Job shops with small machining centres need a BT30 collet chuck that takes the ER40 collets they already own, so that one holder can carry mills, drills and reamers with shanks up to 26 mm. It is loaded on the bench, waits in the magazine and works among coolant and chips. It is sold ready for 14 mm shanks, with the stud that the drawbar pulls.

It must fit:
- **the spindle**, MAS 403 BT30: 7:24 taper, 31.75 mm at the gauge line and 48.4 mm long; 46 mm flange, from 2 to 22 mm ahead of that line; two keys 15.9 mm wide; drawbar fingers for a 45 degree P30T stud
- **ER40 collets and nuts**, DIN 6499: 8 degrees a side, 40 mm at the mouth, M50 x 1.5; 63 mm slotted-nut wrenches

A replacement cutter must go in to the same depth without measuring. The depth must be adjustable with the cutter in place before the stud is fitted, and with the stud fitted before the cutter goes in. Loosening must free the collet without a hammer.

| Target | Limit |
|---|---|
| Yearly volume | 2,000 |
| Projection from gauge line | 90 mm at most |
| Mass without cutter | 1.5 kg at most |
| Room for the changer's gripper | nothing over 55 mm across within 20 mm ahead of the flange |
| Cutting load | 30 N m, and 1.5 kN sideways at the front face |
| Wrench torque | up to 240 N m |
| Drawbar pull | 6 kN, margin of 3 on yield |
| Speed | 10,000 rpm, balance G6.3 |
| Depth adjustment | 12 mm at least |
| Run-out at the shank | 0.02 mm at most |
| Works cost | 70 euros at most |

The maker is a toolholding firm with milling, grinding, sawing, turning, broaching, spark erosion, heat treatment and balancing. Its suppliers cover forgings, castings, mouldings, springs, plating and fasteners.

# The design

## What the loads come to

I measure z from the gauge line, positive toward the cutter.

- **Nut thrust.** At a torque factor of 0.2, 240 N m on M50 gives 240 / (0.2 x 0.05) = 24 kN. A well-oiled thread may raise it to 38 kN, the largest axial force in the holder.
- **Grip.** A 14 mm shank needs less, about 140 N m, or 14 kN. With friction of 0.12 on the cones, the socket and the nut's seat press inward with 14 / tan 14.8° + 14 / tan 36.8° = 72 kN in all. At 0.15 on the shank that holds 72,000 x 0.15 x 0.007 = 76 N m, against 30 needed.
- **Side force.** With the front face at z = 81.2, 1.5 kN bends the gauge-line section with 122 N m.
- **Balance.** G6.3 at 10,000 rpm allows 6.0 µm, or 7.8 g mm on 1.3 kg.

## How far forward the collet sits

The standards fix both ends of the body, and I choose the distance between them. The 63 mm nut must stay out of the gripper's room, and a depth stop needs a thread behind the collet. I end the nose at z = 66.5.

| Question | Taken | Weighed | Why the other loses |
|---|---|---|---|
| Nose end | 66.5 | 59.2, with the tight nut at the gripper's limit | The stop's thread loses 7 of its 15 mm of travel, or moves back and thins the taper's wall around it from 5.0 to 3.9 mm |
| | | 75.3, for the full 90 mm projection | Adds 0.11 kg and raises the bending moment to 135 N m, for no gain |
| Freeing the collet | off-centre lip in the nut | plain nut that only pushes | An 8 degree cone (tan = 0.14) can stick at ordinary steel friction |
| | | concentric lip with the same hold | Its 37.7 mm bore would squeeze the 41 mm head by 3.3 mm; the collet is made to close by 1 |
| Holding the stop | nylon plugs in its thread | locknut behind it | The fitted stud shuts off the rear |
| Body blank | bar | forging | Bar loses over 1 kg to chips, a few euros of steel; 2,000 a year hardly repays dies |

## Closing the collet without the nut bottoming

Closing the bore by 1 mm sinks the collet 0.5 / tan 8° = 3.6 mm. The head shrinks too, so the nut travels a further 0.5 / tan 30° = 0.9 mm. That makes 4.4 mm, or three turns. The nut's lip starts 5.5 mm ahead of the nose and ends 1.1 mm clear, so the shank is the only stop.

With the collet open, 11.3 mm of full thread is engaged. The thinnest ring of the nose lies between the thread root at 48.2 and the socket mouth at 40. At 38 kN it carries 38,000 / 565 = 67 MPa in tension along the axis.

## Catching the collet, and paying for it in balance

The lip is 1.6 mm thick. Its bore is 40.7 mm and stands 1.5 mm off centre, so on one side it reaches 1.65 mm into the collet's groove. The 41 mm head is tilted in, hooked on that side and clicked past with 0.3 mm of squeeze. On loosening, the lip meets the groove's front wall and draws the collet out.

The offset puts the nut out of balance by π x 20.35² x 1.6 x 1.5 x 0.00785 = 24.5 g mm, far over the allowance. I cut a crescent behind the lip on its heavy side: a 49.4 mm circle, 1.5 mm off centre, 4 mm wide. It takes out nearly the same moment and leaves under 1 g mm. It also leaves 2 mm of wall under the wrench slots.

## A depth stop that cannot prop the 14 mm collet

The stop is an M20 x 2 screw with a 10 mm pin that reaches into the collet. It backs shanks put in 36 to 51 mm deep. An 8 mm key turns it from behind, through the stud's hole. With the stud fitted, a screwdriver reaches it through the collet.

If its head could meet the collet, the nut would tighten on the stop and not on the shank. So the body's thread ends at z = 18.5. There the screw runs free with its head's front at 30.5, while the fully closed collet ends at 31.6.

Two opposite nylon plugs stand 0.8 mm into the crests of the body's thread. They brake the screw and keep it in balance.

## Pieces, materials and processes

The cost limit rules out grinding threads after hardening. Each threaded piece therefore gets a treatment that leaves its cut thread usable.

| Piece | Material | Process | What it asks of the shape |
|---|---|---|---|
| Body | case-hardening steel 20MnCr5 | turn from bar, mill slots, carburise to 58 HRC with threads stopped off, grind, balance | wheel run-out behind the socket; round slot ends |
| Nut | alloy steel 42CrMo4, quenched and tempered | turn, mill slots, lip and crescent, nitride, grind | recess between seat and lip for the wheel |
| Collet | spring steel, 44 HRC bar | turn, grind while solid, slit last | slits that end in the saw's arc |
| Stop screw | alloy steel 42CrMo4 | turn, broach, harden, blacken | chip room beyond the hexagon |
| Lock plug, 2 | PA6 | saw from 4 mm rod | plain cylinder |
| Pull stud | case-hardening steel 20MnCr5 | turn, mill flats, harden the head, grind | thread relief, centre holes |

The body's case is 0.8 mm deep and the nose thread only about 0.9. Carburised, the thread would be hard and brittle right through, hence the stop-off. Nitriding is cool enough to leave the nut's thread in shape. Nothing is bought finished; the nylon comes as rod and the steel as bar.

## Order of assembly

1. Wash and demagnetise the pieces.
2. Press the plugs into the stop screw and run it into the body from the front.
3. Click the collet into the nut.
4. Screw both onto the nose by hand.
5. Check run-out on a test bar, oil, and pack with the stud.
6. The user screws in the stud, sets the stop through the empty collet, inserts the cutter and tightens the nut in a bench fixture that holds the drive slots.

## Check against the brief

- **Interfaces:** met in size. The taper is 31.75 mm by 48.4 mm long, the flange 46 mm from 2 to 22 mm, the stud's shoulder 45°, the socket 8° and 40 mm, the thread M50 x 1.5 and the nut 63 mm. The drive slots are 16.2 mm wide for 15.9 mm keys. Collets bored under 12 mm aren't yet safe with the stop's pin unless counterbored; it must change as set out below.
- **Volume:** not shown. No piece needs dies or moulds, but the machine hours for 2,000 a year have to be worked out.
- **Projection:** met, 81.2 mm of the 90 allowed at its longest, with the collet open.
- **Mass:** met, 1.3 kg with collet and stud, against 1.5.
- **Gripper room:** met. The nose is 50 mm across where 55 is allowed, and the tight nut starts 27 mm ahead of the flange, beyond the 20 kept free.
- **Cutting torque:** 76 N m calculated on a 14 mm shank. A 13 mm shank gets about 70, less the effort of closing the collet; to be tested.
- **Side force:** the body bears it, with 46 MPa in the 31.75 / 20 mm section at the gauge line. Even if the thread's notch triples that to 138, it stays well under the core's fatigue strength of about 300. Whether the clamped collet stays true under it is to be tested.
- **Wrench torque:** to be tested. With a well-oiled thread 240 N m may give 38 kN, and I estimate 500 MPa at the nut's mouth against a core that yields at 650.
- **Drawbar pull:** met. The stud's 7 mm neck carries 6,000 / 38.5 = 156 MPa. A margin of 3 needs 470 MPa of yield, and the core has over 600.
- **Speed and balance:** allowed for in the shape; each body is balanced, and the whole is to be tested.
- **Depth adjustment:** met for collet bores of 12 mm and more: 15 mm against 12, by key with the cutter in and the stud out, or by screwdriver with the stud in and the cutter out. Missed for smaller bores, unless the collet is counterbored from the rear, wide and deep enough to clear the pin even when closed. For those the stop must get exchangeable pins, each thinner than the closed bore, before release; whether a screwdriver can still turn the thinnest is to be tested. A replacement cutter meets the same stop; whether the yielding pin asked for below holds that depth is still open.
- **Run-out:** to be tested. Socket and collet may add up to 0.014 mm, and a tilted nut seat adds to that.
- **Freeing the collet:** the lip draws it out; the force that a stuck collet needs is to be tested.
- **Cost:** not costed. Bar stock, unground threads and slitting last serve it, but machine times and suppliers' prices must be added up against the 70 euros before release.

Weak spots that rely on care in use, and stay open until the buyer is asked and agrees to it:
- An empty collet must not be tightened, or its webs yield. Even the normal 1 mm of closing puts an estimated 700 MPa in them.
- Open slits leak coolant and let chips in, so they need blowing out.
- The ground steel is bare and must be kept oiled.

One I don't accept: with a bore under 12 mm, unless a counterbore clears it, the stop's pin can jam in the collet or prop it, so that the nut feels tight while the cutter is loose and can be thrown out. Running the stop fully back or fitting a thinner pin relies on the user, so before release the solid pin drawn here and all its exchange pins must become ones that give way, whether pushed or squeezed, before they can hold a collet open; whether they do, and still keep a cutter's depth, is to be tested. The model still has only the solid pin, fixed to the stop, and lacks the exchangeable pins, the yielding ones and any counterbored collet.

design.py (build123d, millimetres) builds the pieces and their assembly, and ends with product, the parts list, where each made piece names the folder of its shop programs. Its other words: bodies: what moves as one, the first standing still; joins: how the copies of a body hold; joints: a tree, each at 0 in the pose drawn; holds_by: the pair that keeps a setting, or hand, or load; followers: pushed along until they touch; order: each copy with the way it comes from, and how far; show: about six seconds of the product at work; stands: false if it is held, hung or bolted down; mounted: what a wall, door or bench holds; comes_out: pulls right out; beside: lies by the product; pushed: stays until it is moved on; part_of: the larger machine; yearly: how many are made in a year; spec: the ratings, loads, sizes and flows of such a product; turn: leaves its place by turning; tolerances: datums, sizes and fits that matter, by piece.

FILE: design.py
"""BT30-ER40 collet chuck. Each piece is built about its Z axis, with +Z toward the cutter."""
from math import cos, radians, sin, tan

from build123d import *


EDGE, ROOT_R = 0.5, 0.8  # broken edges and inside radii

# Shank and flange: MAS 403 BT30, z from the gauge line
GAUGE_D, TAPER_L, TAPER_SLOPE, TAIL_EDGE = 31.75, 48.4, 7 / 24 / 2, 0.8
FLANGE_D, FLANGE_BACK, FLANGE_FRONT = 46, 2, 22
VEE_Z, VEE_MOUTH, VEE_ROOT_D, VEE_SLOPE = 13.6, 8, 38, tan(radians(30))
DRIVE_W, DRIVE_FLOOR, DRIVE_END, DRIVE_R = 16.2, 16.2, 20, 0.5  # the middle of 16.1 H12 and of 16.3 0/-0.2
DRIVE_BEVEL_SIDE, DRIVE_BEVEL_END = 20.8, 22.2  # heights over the axis at which the slot's 45 degree bevels begin
TAIL_D = GAUGE_D - 2 * TAPER_L * TAPER_SLOPE
VEE_ROOT_W = VEE_MOUTH - (FLANGE_D - VEE_ROOT_D) * VEE_SLOPE
DRIVE_CENTRE = DRIVE_END - DRIVE_W / 2

# Stud seat: MAS 403 BT30, M12, drilled through
PILOT_D, PILOT_DEPTH, THROUGH_D = 12.5, 7, 10.2
STUD_THREAD, STUD_PITCH, STUD_TAP_DEPTH = 12, 1.75, 26

# Neck and nose, with the M50x1.5 thread of DIN 6499 ER40
NECK_D, NECK_END = 42, 25.5
NOSE_D, NOSE_PITCH, THREAD_START = 50, 1.5, 47.5
NOSE_END, NOSE_EDGE = 66.5, 1
NOSE_START = NECK_END + (NOSE_D - NECK_D) / 2

# Socket: DIN 6499 ER40, with a run-out for the grinding wheel
SOCKET_D, SOCKET_SLOPE, SOCKET_DEPTH = 40, tan(radians(8)), 38.5
RUNOUT_D, MOUTH_EDGE = 30, 0.3
SOCKET_END = NOSE_END - (SOCKET_D - RUNOUT_D) / 2 / SOCKET_SLOPE
SOCKET_FLOOR = NOSE_END - SOCKET_DEPTH

# Stop screw M20x2, z from its rear face: its solid pin reaches into the collet and backs shanks 36 to 51 deep
STOP_D, STOP_PITCH, STOP_HEAD_L, STOP_EDGE = 20, 2, 12, 1.5
STOP_PIN_D, STOP_PIN_R, STOP_L = 10, 0.5, 34
STOP_HEX, STOP_HEX_L, STOP_HOLE_L, STOP_SINK_D = 8.1, 6, 8, 10  # blind socket for an 8 mm key from the rear
STOP_SLOT_W, STOP_SLOT_L = 1.5, 1.5  # for a screwdriver through the collet, while the stud is fitted
# Its hole: the thread starts so far back that the screw runs out of it before its head can prop the closed collet
STOP_CLEAR_D, STOP_TAP_START, STOP_TAP_END, STOP_DRILL_END, DRILL_SLOPE = 21, 19, -6, -10, tan(radians(20))
STOP_CORE_D = STOP_D - STOP_PITCH
# Two opposite nylon plugs stand 0.8 into the crests of the body's thread: they brake the screw and keep it in balance
PLUG_HOLE_D, PLUG_D, PLUG_L, PLUG_FLOOR, PLUG_Z, PLUG_ANGLES = 3.9, 4, 3.8, 6, 5, (0, 180)

# Collet: DIN 6499 B ER40 for shanks of 14 to 13 (others of the set take 3 to 26, the small ones counterbored from the rear), z from its front face
COLLET_D, COLLET_L, COLLET_BORE, COLLET_FACE_D = 41, 46, 14, 33.4
HEAD_L, HEAD_SLOPE, GROOVE_W, GROOVE_D = 7, tan(radians(30)), 4.1, 36.2
COLLET_PROUD, COLLET_EDGE = 14.7, 1  # seated and open, its face stands 14.7 ahead of the nose
SLITS, SLIT_W = 16, 0.8
SAW_D, SAW_AXIS, SAW_STOP = 80, 32, 35.4  # the saw's arc, centred so far off the axis and short of the far end, leaves a web 4 long
HEAD_CONE_L = (COLLET_D - COLLET_FACE_D) / 2 / HEAD_SLOPE
GROOVE_END = HEAD_L + GROOVE_W
CLOSING = 1  # on the bore's diameter
COLLET_SINK = CLOSING / 2 / SOCKET_SLOPE
NUT_STROKE = COLLET_SINK + CLOSING / 2 / HEAD_SLOPE

# Nut: DIN 6499 ER40, z from its front face
NUT_D, NUT_L, NUT_FACE_D, NUT_MOUTH_D, NUT_BLEND = 63, 27.5, 50.5, 34, 1
NUT_BEVEL = radians(30)
NUT_BEVEL_L = (NUT_D - NUT_FACE_D) / 2 * tan(NUT_BEVEL)
WRENCH_SLOTS, WRENCH_W, WRENCH_L, WRENCH_FLOOR = 6, 7, 15, 28
WRENCH_RAMP, WRENCH_BEVEL = 3, 30.8  # length of the ramp; height over the axis at which the rim's bevel begins
WRENCH_RUN = WRENCH_RAMP / (NUT_D / 2 - WRENCH_FLOOR)
# Closing the collet by 1 takes 4.4 of the nut's travel; the lip has 5.5 to the nose, and 5.1 at the worst of the tolerances.
LIP_FRONT, LIP_BACK, LIP_D, LIP_OFFSET, LIP_LEAD = 7.6, 9.2, 40.7, 1.5, 0.5  # the off-centre lip that pulls the collet out
SEAT_L, RECESS_D, RELIEF_D, RELIEF_W = 6, 44, 50.6, 4
BALANCE_D = 49.4  # cut as far off centre the other way, it deepens the relief on the lip's heavy side
SEAT_START = (NUT_MOUTH_D - COLLET_FACE_D) / 2 / HEAD_SLOPE
SEAT_D = COLLET_FACE_D + 2 * SEAT_L * HEAD_SLOPE
NUT_THREAD_END = LIP_BACK + RELIEF_W

# Pull stud: MAS P30T with a 45 degree shoulder, z from its seat; the knob points to -Z
COLLAR_D, COLLAR_L, COLLAR_FLATS = 16.5, 5, 13
KNOB_D, KNOB_Z, KNOB_END, KNOB_LEAD, KNOB_TIP_D = 11, 18, 23, 2.5, 8
STUD_NECK_D, STUD_NECK_R, STUD_SEAT_R = 7, 1.5, 0.5
STUD_L, STUD_PILOT_L, STUD_EDGE, STUD_RELIEF_D, CENTRE_D = 20, 4, 1.3, 9.6, 2.5
STUD_RELIEF_Z = STUD_PILOT_L + STUD_NECK_R
KNOB_ROOT = KNOB_Z - (KNOB_D - STUD_NECK_D) / 2

# Places. The stud is packed loose and lies behind the small end, into which the user screws it.
AXIS_Z, FRONT = NUT_D / 2, NOSE_END + COLLET_PROUD
NUT_TURN, STOP_Z, STUD_X = 4, 2, -80


def taper_d(z):
    """Diameter of the 7:24 taper."""
    return GAUGE_D + 2 * z * TAPER_SLOPE


def collet_d(depth):
    """Diameter of the collet's 8 degree cone, so far behind its face."""
    return SOCKET_D - 2 * (depth - COLLET_PROUD) * SOCKET_SLOPE


def section(*points):
    """Half of an axial section, from its (diameter, z) corners."""
    return Polygon(*[(d / 2, z) for d, z in points], align=None)


def corners(sketch, *places):
    """The vertices of a section at these (diameter, z)."""
    return [sketch.vertices().sort_by_distance((d / 2, z))[0] for d, z in places]


def side(angle, height):
    """A plane so high over the axis that looks outward; its y runs along Z."""
    return Plane.XZ.rotated((0, 0, angle)).offset(height)


def make_body():
    with BuildPart() as body:
        with BuildSketch(Plane.XZ) as outside:
            section((0, -TAPER_L), (TAIL_D, -TAPER_L), (GAUGE_D, 0), (GAUGE_D, FLANGE_BACK), (FLANGE_D, FLANGE_BACK),
                    (FLANGE_D, VEE_Z - VEE_MOUTH / 2), (VEE_ROOT_D, VEE_Z - VEE_ROOT_W / 2),
                    (VEE_ROOT_D, VEE_Z + VEE_ROOT_W / 2), (FLANGE_D, VEE_Z + VEE_MOUTH / 2),
                    (FLANGE_D, FLANGE_FRONT), (NECK_D, FLANGE_FRONT), (NECK_D, NECK_END),
                    (NOSE_D, NOSE_START), (NOSE_D, NOSE_END), (0, NOSE_END))
            chamfer(corners(outside, (TAIL_D, -TAPER_L)), TAIL_EDGE)
            chamfer(corners(outside, (FLANGE_D, FLANGE_BACK), (FLANGE_D, FLANGE_FRONT)), EDGE)
            chamfer(corners(outside, (NOSE_D, NOSE_END)), NOSE_EDGE)
            fillet(corners(outside, (GAUGE_D, FLANGE_BACK), (NECK_D, FLANGE_FRONT)), ROOT_R)
        revolve(axis=Axis.Z)
        # Stud seat, through hole, stop screw's thread and collet socket
        with BuildSketch(Plane.XZ) as inside:
            section((0, -TAPER_L), (PILOT_D + 2 * EDGE, -TAPER_L), (PILOT_D, EDGE - TAPER_L), (PILOT_D, PILOT_DEPTH - TAPER_L),
                    (STUD_THREAD, PILOT_DEPTH - TAPER_L), (STUD_THREAD, STUD_TAP_DEPTH - TAPER_L), (THROUGH_D, STUD_TAP_DEPTH - TAPER_L),
                    (THROUGH_D, STOP_DRILL_END - (STOP_CORE_D - THROUGH_D) / 2 * DRILL_SLOPE), (STOP_CORE_D, STOP_DRILL_END),
                    (STOP_CORE_D, STOP_TAP_END), (STOP_D, STOP_TAP_END), (STOP_D, STOP_TAP_START - EDGE), (STOP_CLEAR_D, STOP_TAP_START),
                    (STOP_CLEAR_D, SOCKET_FLOOR), (RUNOUT_D, SOCKET_FLOOR), (RUNOUT_D, SOCKET_END),
                    (SOCKET_D - 2 * MOUTH_EDGE * SOCKET_SLOPE, NOSE_END - MOUTH_EDGE), (SOCKET_D + 2 * MOUTH_EDGE, NOSE_END), (0, NOSE_END))
            chamfer(corners(inside, (STOP_CLEAR_D, SOCKET_FLOOR)), EDGE)
            fillet(corners(inside, (RUNOUT_D, SOCKET_FLOOR)), ROOT_R)
        revolve(axis=Axis.Z, mode=Mode.SUBTRACT)
        # Two drive slots, bevelled along their sides and round their ends
        for angle in (0, 180):
            with BuildPart(mode=Mode.SUBTRACT) as slot:
                with BuildSketch(side(angle, DRIVE_FLOOR)):
                    SlotOverall(2 * DRIVE_END, DRIVE_W, rotation=90)
                extrude(amount=FLANGE_D / 2)
                fillet(slot.edges().filter_by(Plane.XZ), DRIVE_R)
            with BuildSketch(side(angle, DRIVE_BEVEL_SIDE - 1)):
                Rectangle(DRIVE_W - 2, 2 * DRIVE_CENTRE)
            extrude(amount=3, taper=-45, mode=Mode.SUBTRACT)
            with Locations(side(angle, DRIVE_BEVEL_END) * Pos(0, DRIVE_CENTRE)):
                Cone(DRIVE_W / 2 - 1, DRIVE_W / 2 + 1, 2, mode=Mode.SUBTRACT)
    return body.part


def make_nut():
    with BuildPart() as nut:
        with BuildSketch(Plane.XZ) as ring:
            section((NUT_MOUTH_D, 0), (NUT_FACE_D, 0), (NUT_D, -NUT_BEVEL_L), (NUT_D, -NUT_L), (NOSE_D, -NUT_L),
                    (NOSE_D, -NUT_THREAD_END), (RELIEF_D, -NUT_THREAD_END), (RELIEF_D, -LIP_BACK),
                    (NUT_MOUTH_D, -LIP_BACK), (NUT_MOUTH_D, -LIP_FRONT), (RECESS_D, -LIP_FRONT),
                    (RECESS_D, -SEAT_L), (SEAT_D, -SEAT_L), (NUT_MOUTH_D, -SEAT_START))
            chamfer(corners(ring, (NUT_D, -NUT_L), (NOSE_D, -NUT_L)), EDGE)
            fillet(corners(ring, (NUT_D, -NUT_BEVEL_L)), NUT_BLEND)
        revolve(axis=Axis.Z)
        # Off-centre bore of the lip, with a lead-in for the collet's head
        with BuildSketch(Plane.XY.offset(-LIP_BACK)), Locations((LIP_OFFSET, 0)):
            Circle(LIP_D / 2)
        extrude(amount=LIP_BACK - LIP_FRONT, mode=Mode.SUBTRACT)
        chamfer(nut.edges(Select.LAST).group_by(Axis.Z)[0], LIP_LEAD)
        # Crescent that balances the lip
        with BuildSketch(Plane.XY.offset(-NUT_THREAD_END)), Locations((-LIP_OFFSET, 0)):
            Circle(BALANCE_D / 2)
        extrude(amount=RELIEF_W, mode=Mode.SUBTRACT)
        # Wrench slots: they ramp out at the rear, and their rims are bevelled
        for k in range(WRENCH_SLOTS):
            floor = side(360 / WRENCH_SLOTS * k, WRENCH_FLOOR)
            with BuildSketch(floor):
                SlotOverall(2 * WRENCH_L, WRENCH_W, rotation=90)
            extrude(amount=WRENCH_W, dir=floor.z_dir - floor.y_dir * WRENCH_RUN, mode=Mode.SUBTRACT)
            with BuildSketch(floor.offset(WRENCH_BEVEL - WRENCH_FLOOR - 1)):
                SlotOverall(2 * (WRENCH_L + WRENCH_RUN * (WRENCH_BEVEL - WRENCH_FLOOR)) - 2, WRENCH_W - 2, rotation=90)
            extrude(amount=2, taper=-45, mode=Mode.SUBTRACT)
    return nut.part


def make_collet():
    with BuildPart() as collet:
        with BuildSketch(Plane.XZ) as ring:
            section((COLLET_BORE, 0), (COLLET_FACE_D, 0), (COLLET_D, -HEAD_CONE_L), (COLLET_D, -HEAD_L), (GROOVE_D, -HEAD_L),
                    (GROOVE_D, -GROOVE_END), (collet_d(GROOVE_END), -GROOVE_END), (collet_d(COLLET_L), -COLLET_L), (COLLET_BORE, -COLLET_L))
            chamfer(corners(ring, (collet_d(COLLET_L), -COLLET_L)), COLLET_EDGE)
            chamfer(corners(ring, (COLLET_BORE, 0)), EDGE)
        revolve(axis=Axis.Z)
        # Slits from alternate ends; each leaves a web beside the bore at its far end
        for k in range(SLITS):
            with BuildSketch(side(360 / SLITS * k, 0)), Locations((SAW_AXIS, -SAW_STOP if k % 2 else SAW_STOP - COLLET_L)):
                Circle(SAW_D / 2)
            extrude(amount=SLIT_W / 2, both=True, mode=Mode.SUBTRACT)
    return collet.part


def make_stop_screw():
    with BuildPart() as screw:
        with BuildSketch(Plane.XZ) as outline:
            section((0, STOP_HOLE_L + STOP_HEX / 2 * DRILL_SLOPE), (STOP_HEX, STOP_HOLE_L), (STOP_HEX, (STOP_SINK_D - STOP_HEX) / 2), (STOP_SINK_D, 0),
                    (STOP_D, 0), (STOP_D, STOP_HEAD_L), (STOP_PIN_D, STOP_HEAD_L), (STOP_PIN_D, STOP_L), (0, STOP_L))
            chamfer(corners(outline, (STOP_D, 0), (STOP_D, STOP_HEAD_L)), STOP_EDGE)
            chamfer(corners(outline, (STOP_PIN_D, STOP_L)), EDGE)
            fillet(corners(outline, (STOP_PIN_D, STOP_HEAD_L)), STOP_PIN_R)
        revolve(axis=Axis.Z)
        # Key socket and screwdriver slot
        with BuildSketch():
            RegularPolygon(STOP_HEX / 2, 6, major_radius=False)
        extrude(amount=STOP_HEX_L, mode=Mode.SUBTRACT)
        with BuildSketch(Plane.XY.offset(STOP_L)):
            Rectangle(STOP_D, STOP_SLOT_W)
        extrude(amount=-STOP_SLOT_L, mode=Mode.SUBTRACT)
        # Countersunk pockets for the plugs
        for angle in PLUG_ANGLES:
            with Locations(side(angle, STOP_D / 2) * Pos(0, PLUG_Z)):
                CounterSinkHole(PLUG_HOLE_D / 2, PLUG_HOLE_D / 2 + EDGE, STOP_D / 2 - PLUG_FLOOR, 90)
    return screw.part


def make_lock_plug():
    with BuildPart() as plug:
        Cylinder(PLUG_D / 2, PLUG_L, align=(Align.CENTER, Align.CENTER, Align.MIN))
    return plug.part


def make_pull_stud():
    with BuildPart() as stud:
        with BuildSketch(Plane.XZ) as outline:
            section((0, CENTRE_D / 2 - KNOB_END), (CENTRE_D, -KNOB_END), (KNOB_TIP_D, -KNOB_END), (KNOB_D, KNOB_LEAD - KNOB_END),
                    (KNOB_D, -KNOB_Z), (STUD_NECK_D, -KNOB_ROOT), (STUD_NECK_D, -COLLAR_L), (COLLAR_D, -COLLAR_L), (COLLAR_D, 0),
                    (PILOT_D, 0), (PILOT_D, STUD_RELIEF_Z), (STUD_THREAD, STUD_RELIEF_Z),
                    (STUD_THREAD, STUD_L), (CENTRE_D, STUD_L), (0, STUD_L - CENTRE_D / 2))
            fillet(corners(outline, (STUD_NECK_D, -KNOB_ROOT), (STUD_NECK_D, -COLLAR_L)), STUD_NECK_R)
            chamfer(corners(outline, (COLLAR_D, -COLLAR_L), (STUD_THREAD, STUD_L)), STUD_EDGE)
            fillet(corners(outline, (PILOT_D, 0)), STUD_SEAT_R)
            with Locations((STUD_RELIEF_D / 2 + STUD_NECK_R, STUD_RELIEF_Z)):
                Circle(STUD_NECK_R, mode=Mode.SUBTRACT)  # thread relief
        revolve(axis=Axis.Z)
        # Spanner flats
        for angle in (0, 180):
            with BuildSketch(side(angle, COLLAR_FLATS / 2)):
                Rectangle(COLLAR_D, 3 * COLLAR_L)
            extrude(amount=COLLAR_D, mode=Mode.SUBTRACT)
    return stud.part


if __name__ == "__main__":
    axis = Location((0, 0, AXIS_Z), (0, 90, 0))
    assembly = Compound(children=[
        axis * make_body(),  # Body-1
        axis * Pos(0, 0, FRONT) * Rot(0, 0, -NUT_TURN) * make_nut(),  # Nut-1
        axis * Pos(0, 0, FRONT) * make_collet(),  # Collet-1
        axis * Pos(0, 0, STOP_Z) * make_stop_screw(),  # Stop screw-1
        *[axis * Pos(0, 0, STOP_Z + PLUG_Z) * side(angle, PLUG_FLOOR).location * make_lock_plug() for angle in PLUG_ANGLES],  # Lock plug
        Location((STUD_X, 0, COLLAR_FLATS / 2), (0, 90, 90)) * make_pull_stud(),  # Pull stud-1
    ])


def thread(male, d, pitch, start, end):
    return {"male": male, "d": d, "pitch": pitch, "from": [0, 0, start], "to": [0, 0, end]}


def on(d, z, angle=0):
    """A point on a face, by its diameter."""
    return [d / 2 * cos(radians(angle)), d / 2 * sin(radians(angle)), z]


def cone_limits(d, z, size, seconds, **runout):
    """A ground cone: plus or minus on its gauge diameter d at z, the limits of its included angle in seconds of arc, and its run-out."""
    return {"d": d, "z": z, "size": [-size, size], "angle_seconds": seconds, "ra": 0.4, **runout}


SLOT_Z, FINGER = FLANGE_BACK + 3, 180 / SLITS
NUT_TIGHT = -360 * NUT_STROKE / NOSE_PITCH
NUT_OFF = 360 * (NUT_L - COLLET_PROUD) / NOSE_PITCH
STOP_BACK = 360 * (STOP_TAP_END + 1.5 * STOP_PITCH - STOP_EDGE - STOP_Z) / STOP_PITCH  # the screw meets the tap's lead
STOP_OUT = 360 * (STOP_TAP_START - STOP_Z) / STOP_PITCH

product = {
    "name": "BT30-ER40 collet chuck",
    "yearly": 2000,
    "part_of": "machining centre",
    "stands": False,
    "mounted": ["Body-1"],  # by its taper: in the spindle, or in the tightening fixture
    "beside": ["Pull stud-1"],
    "pieces": {
        "Body": {"folder": "body", "material": "case-hardening steel 20MnCr5", "finish": "polished steel",
                 "threads": [thread(True, NOSE_D, NOSE_PITCH, THREAD_START, NOSE_END),
                             thread(False, STOP_D, STOP_PITCH, STOP_TAP_END, STOP_TAP_START - EDGE),
                             thread(False, STUD_THREAD, STUD_PITCH, PILOT_DEPTH - TAPER_L, STUD_TAP_DEPTH - TAPER_L)]},
        "Nut": {"folder": "nut", "material": "alloy steel 42CrMo4", "finish": "polished steel",
                "threads": [thread(False, NOSE_D, NOSE_PITCH, -NUT_L, -NUT_THREAD_END)]},
        "Collet": {"folder": "collet", "material": "spring steel", "finish": "polished steel"},
        "Stop screw": {"folder": "stop_screw", "material": "alloy steel 42CrMo4", "finish": "blackened steel",
                       "threads": [thread(True, STOP_D, STOP_PITCH, 0, STOP_HEAD_L)]},
        "Lock plug": {"folder": "lock_plug", "material": "PA6", "finish": "white plastic"},
        "Pull stud": {"folder": "pull_stud", "material": "case-hardening steel 20MnCr5", "finish": "polished steel",
                      "threads": [thread(True, STUD_THREAD, STUD_PITCH, STUD_RELIEF_Z + STUD_NECK_R, STUD_L)]},
    },
    "bodies": {"holder": ["Body-1"], "nut": ["Nut-1"], "collet": ["Collet-1"], "stop": ["Stop screw-1", "Lock plug-1", "Lock plug-2"]},
    "joins": [["Lock plug-1", "Stop screw-1", "press"], ["Lock plug-2", "Stop screw-1", "press"]],
    "joints": [
        # At 0 both cones are seated and the bore meets a shank of 14; three turns on, it has sprung shut to 13. The shank is the only stop.
        {"name": "clamp", "type": "screw", "on": "holder", "moves": "nut", "at": [FRONT, 0, AXIS_Z], "axis": [1, 0, 0],
         "pitch": NOSE_PITCH, "range": [NUT_TIGHT, NUT_OFF], "comes_out": True},
        # The collet doesn't turn: the nut's seat slides on its head and drives it down the socket, and the lip draws it out.
        {"name": "draw", "type": "slide", "on": "holder", "moves": "collet", "at": [FRONT, 0, AXIS_Z], "axis": [1, 0, 0],
         "range": [-COLLET_SINK, NUT_L - COLLET_PROUD], "comes_out": True},
        # The screw ends at the rear in its thread's lead. Its plugs are squeezed by the thread's crests, which the plain hole leaves out
        {"name": "length", "type": "screw", "on": "holder", "moves": "stop", "at": [STOP_Z, 0, AXIS_Z], "axis": [1, 0, 0],
         "pitch": STOP_PITCH, "range": [STOP_BACK, STOP_OUT], "comes_out": True, "holds_by": ["Lock plug-1", "Body-1"]},
    ],
    "followers": [{"joint": "draw", "between": ["Collet-1", "Nut-1"], "pushed": True}],
    "order": [
        {"put": ["Body-1"]},
        {"group": "stop", "steps": [{"put": ["Stop screw-1"]}, {"put": ["Lock plug-1"], "from": [0, -1, 0], "travel": 6},
                                    {"put": ["Lock plug-2"], "from": [0, 1, 0], "travel": 6}]},
        # Stop screw and nut are screwed in along these lines.
        {"put": ["@stop"], "from": [1, 0, 0], "travel": 70},
        {"group": "head", "steps": [
            {"put": ["Nut-1"]},
            # Tilted and hooked under the lip, the collet's head gives 0.15 a side and clicks in.
            {"put": ["Collet-1"], "from": [-1, 0, 0], "travel": 35, "turn": {"at": [FRONT - 20, 0, AXIS_Z + 10], "axis": [0, 1, 0], "angle": 7}}]},
        {"put": ["@head"], "from": [1, 0, 0], "travel": 35},
        # The stud is only laid beside; at the machine it is screwed into the small end with 20 N m.
        {"put": ["Pull stud-1"], "from": [0, 0, 1], "travel": 25},
    ],
    "show": [{"move": {"clamp": NUT_OFF}, "seconds": 2.5}, {"move": {"length": 720}, "seconds": 1}, {"move": {"clamp": 0}, "seconds": 2.5}],
    "spec": {
        "mates": [["Body-1", "BT30 holder"], ["Body-1", "BT30 stud seat"], ["Body-1", "ER40 chuck"], ["Nut-1", "ER40 nut"],
                  ["Collet-1", "ER40 collet"], ["Pull stud-1", "BT30 pull stud"]],
        # Nut torque and cutting force act with a shank in the collet, which isn't drawn; the drawbar pulls through the stud
        "loads": [{"joint": "clamp", "newton_metres": 240},
                  {"on": "Collet-1", "newtons": 1500, "way": [0, 0, -1], "at": [FRONT, 0, AXIS_Z]},
                  {"on": "Body-1", "newtons": 6000, "way": [-1, 0, 0], "at": [STUD_L / 2 - TAPER_L, 0, AXIS_Z]}],
        "rpm": 10000,
        "grams": 1300,
    },
    "tolerances": {
        # The taper is the main datum; small end and flange rim are ground with it, and place the plain features.
        "Body": {
            "general": "ISO 2768-mK",
            "cones": {"7:24 taper": cone_limits(GAUGE_D, 0, 0.01, [0, 10], grade="AT3", runout_to={"flange rim": 0.005, "nose thread": 0.02}),
                      "8 degree socket": cone_limits(SOCKET_D, NOSE_END, 0.02, [-20, 0], runout_to={"7:24 taper": 0.004}),
                      "V groove": cone_limits(FLANGE_D, VEE_Z - VEE_MOUTH / 2, 0.1, [-900, 0], runout_to={"7:24 taper": 0.05})},
            "datums": [on(TAIL_D - 3, -TAPER_L), on(FLANGE_D, SLOT_Z)],
            "features": [{"at": on(NOSE_D - 5, NOSE_END), "place": 0.1},
                         {"at": [0, 0, PILOT_DEPTH / 2 - TAPER_L], "d": PILOT_D, "size": "H8", "position": 0.02},
                         {"at": on(FLANGE_D, SLOT_Z), "size": "h8"},
                         *({"at": [x * DRIVE_W / 2, y * (DRIVE_FLOOR + 2), SLOT_Z], "place": 0.04} for x in (1, -1) for y in (1, -1)),
                         *({"at": [0, y * DRIVE_FLOOR, SLOT_Z], "place": 0.1} for y in (1, -1))]},
        # The collet's head passes the lip 0.21 to 0.35 tight.
        "Nut": {
            "general": "ISO 2768-mK",
            "cones": {"30 degree seat": cone_limits(SEAT_D, -SEAT_L, 0.02, [-120, 120], runout_to={"thread": 0.01})},
            "datums": [on(NUT_FACE_D - 5, 0), on(NUT_D, 5 - NUT_L)],
            "features": [{"at": [LIP_OFFSET, 0, -LIP_FRONT - 0.5], "d": LIP_D, "size": "JS10"},
                         *({"at": on(RECESS_D - 2, -z, 180), "place": 0.1} for z in (LIP_FRONT, LIP_BACK))]},
        # Gauged on a pin of the bore's size
        "Collet": {
            "general": "ISO 2768-mK",
            "cones": {"8 degree cone": cone_limits(SOCKET_D, -COLLET_PROUD, 0.02, [0, 20], runout_to={"bore": 0.01}),
                      "30 degree cone": cone_limits(COLLET_FACE_D, 0, 0.02, [-120, 120], runout_to={"8 degree cone": 0.01})},
            "datums": [on(COLLET_FACE_D - 5, 0, FINGER), on(COLLET_BORE, -COLLET_L / 2, FINGER)],
            "features": [{"at": [0, 0, -COLLET_L / 2], "d": COLLET_BORE, "size": "H7", "ra": 0.4},
                         {"at": on(COLLET_D, -(HEAD_L + HEAD_CONE_L) / 2, FINGER), "size": "h8"},
                         {"at": on(COLLET_D - 2, -HEAD_L, FINGER), "place": 0.1}]},
        "Stop screw": {"general": "ISO 2768-mK", "datums": [on(STOP_PIN_D / 2, STOP_L, 90), on(STOP_PIN_D, STOP_L - 5)],
                       "features": [{"at": [0, y * (PLUG_FLOOR + 1), PLUG_Z], "d": PLUG_HOLE_D, "size": "H11"} for y in (1, -1)]},
        "Lock plug": {"general": "ISO 2768-mK", "features": [{"at": on(PLUG_D, PLUG_L / 2), "size": [0, 0.1]}]},
        "Pull stud": {
            "general": "ISO 2768-mK",
            "cones": {"45 degree shoulder": cone_limits(KNOB_D, -KNOB_Z, 0.1, [-900, 900], runout_to={"pilot": 0.02})},
            "datums": [on(COLLAR_D - 1, 0), on(PILOT_D, STUD_PILOT_L / 2)],
            "features": [{"at": on(PILOT_D, STUD_PILOT_L / 2), "size": "h7"},
                         {"at": on(KNOB_D, -KNOB_Z - 1), "size": [-0.1, 0], "position": 0.02}]},
    },
}
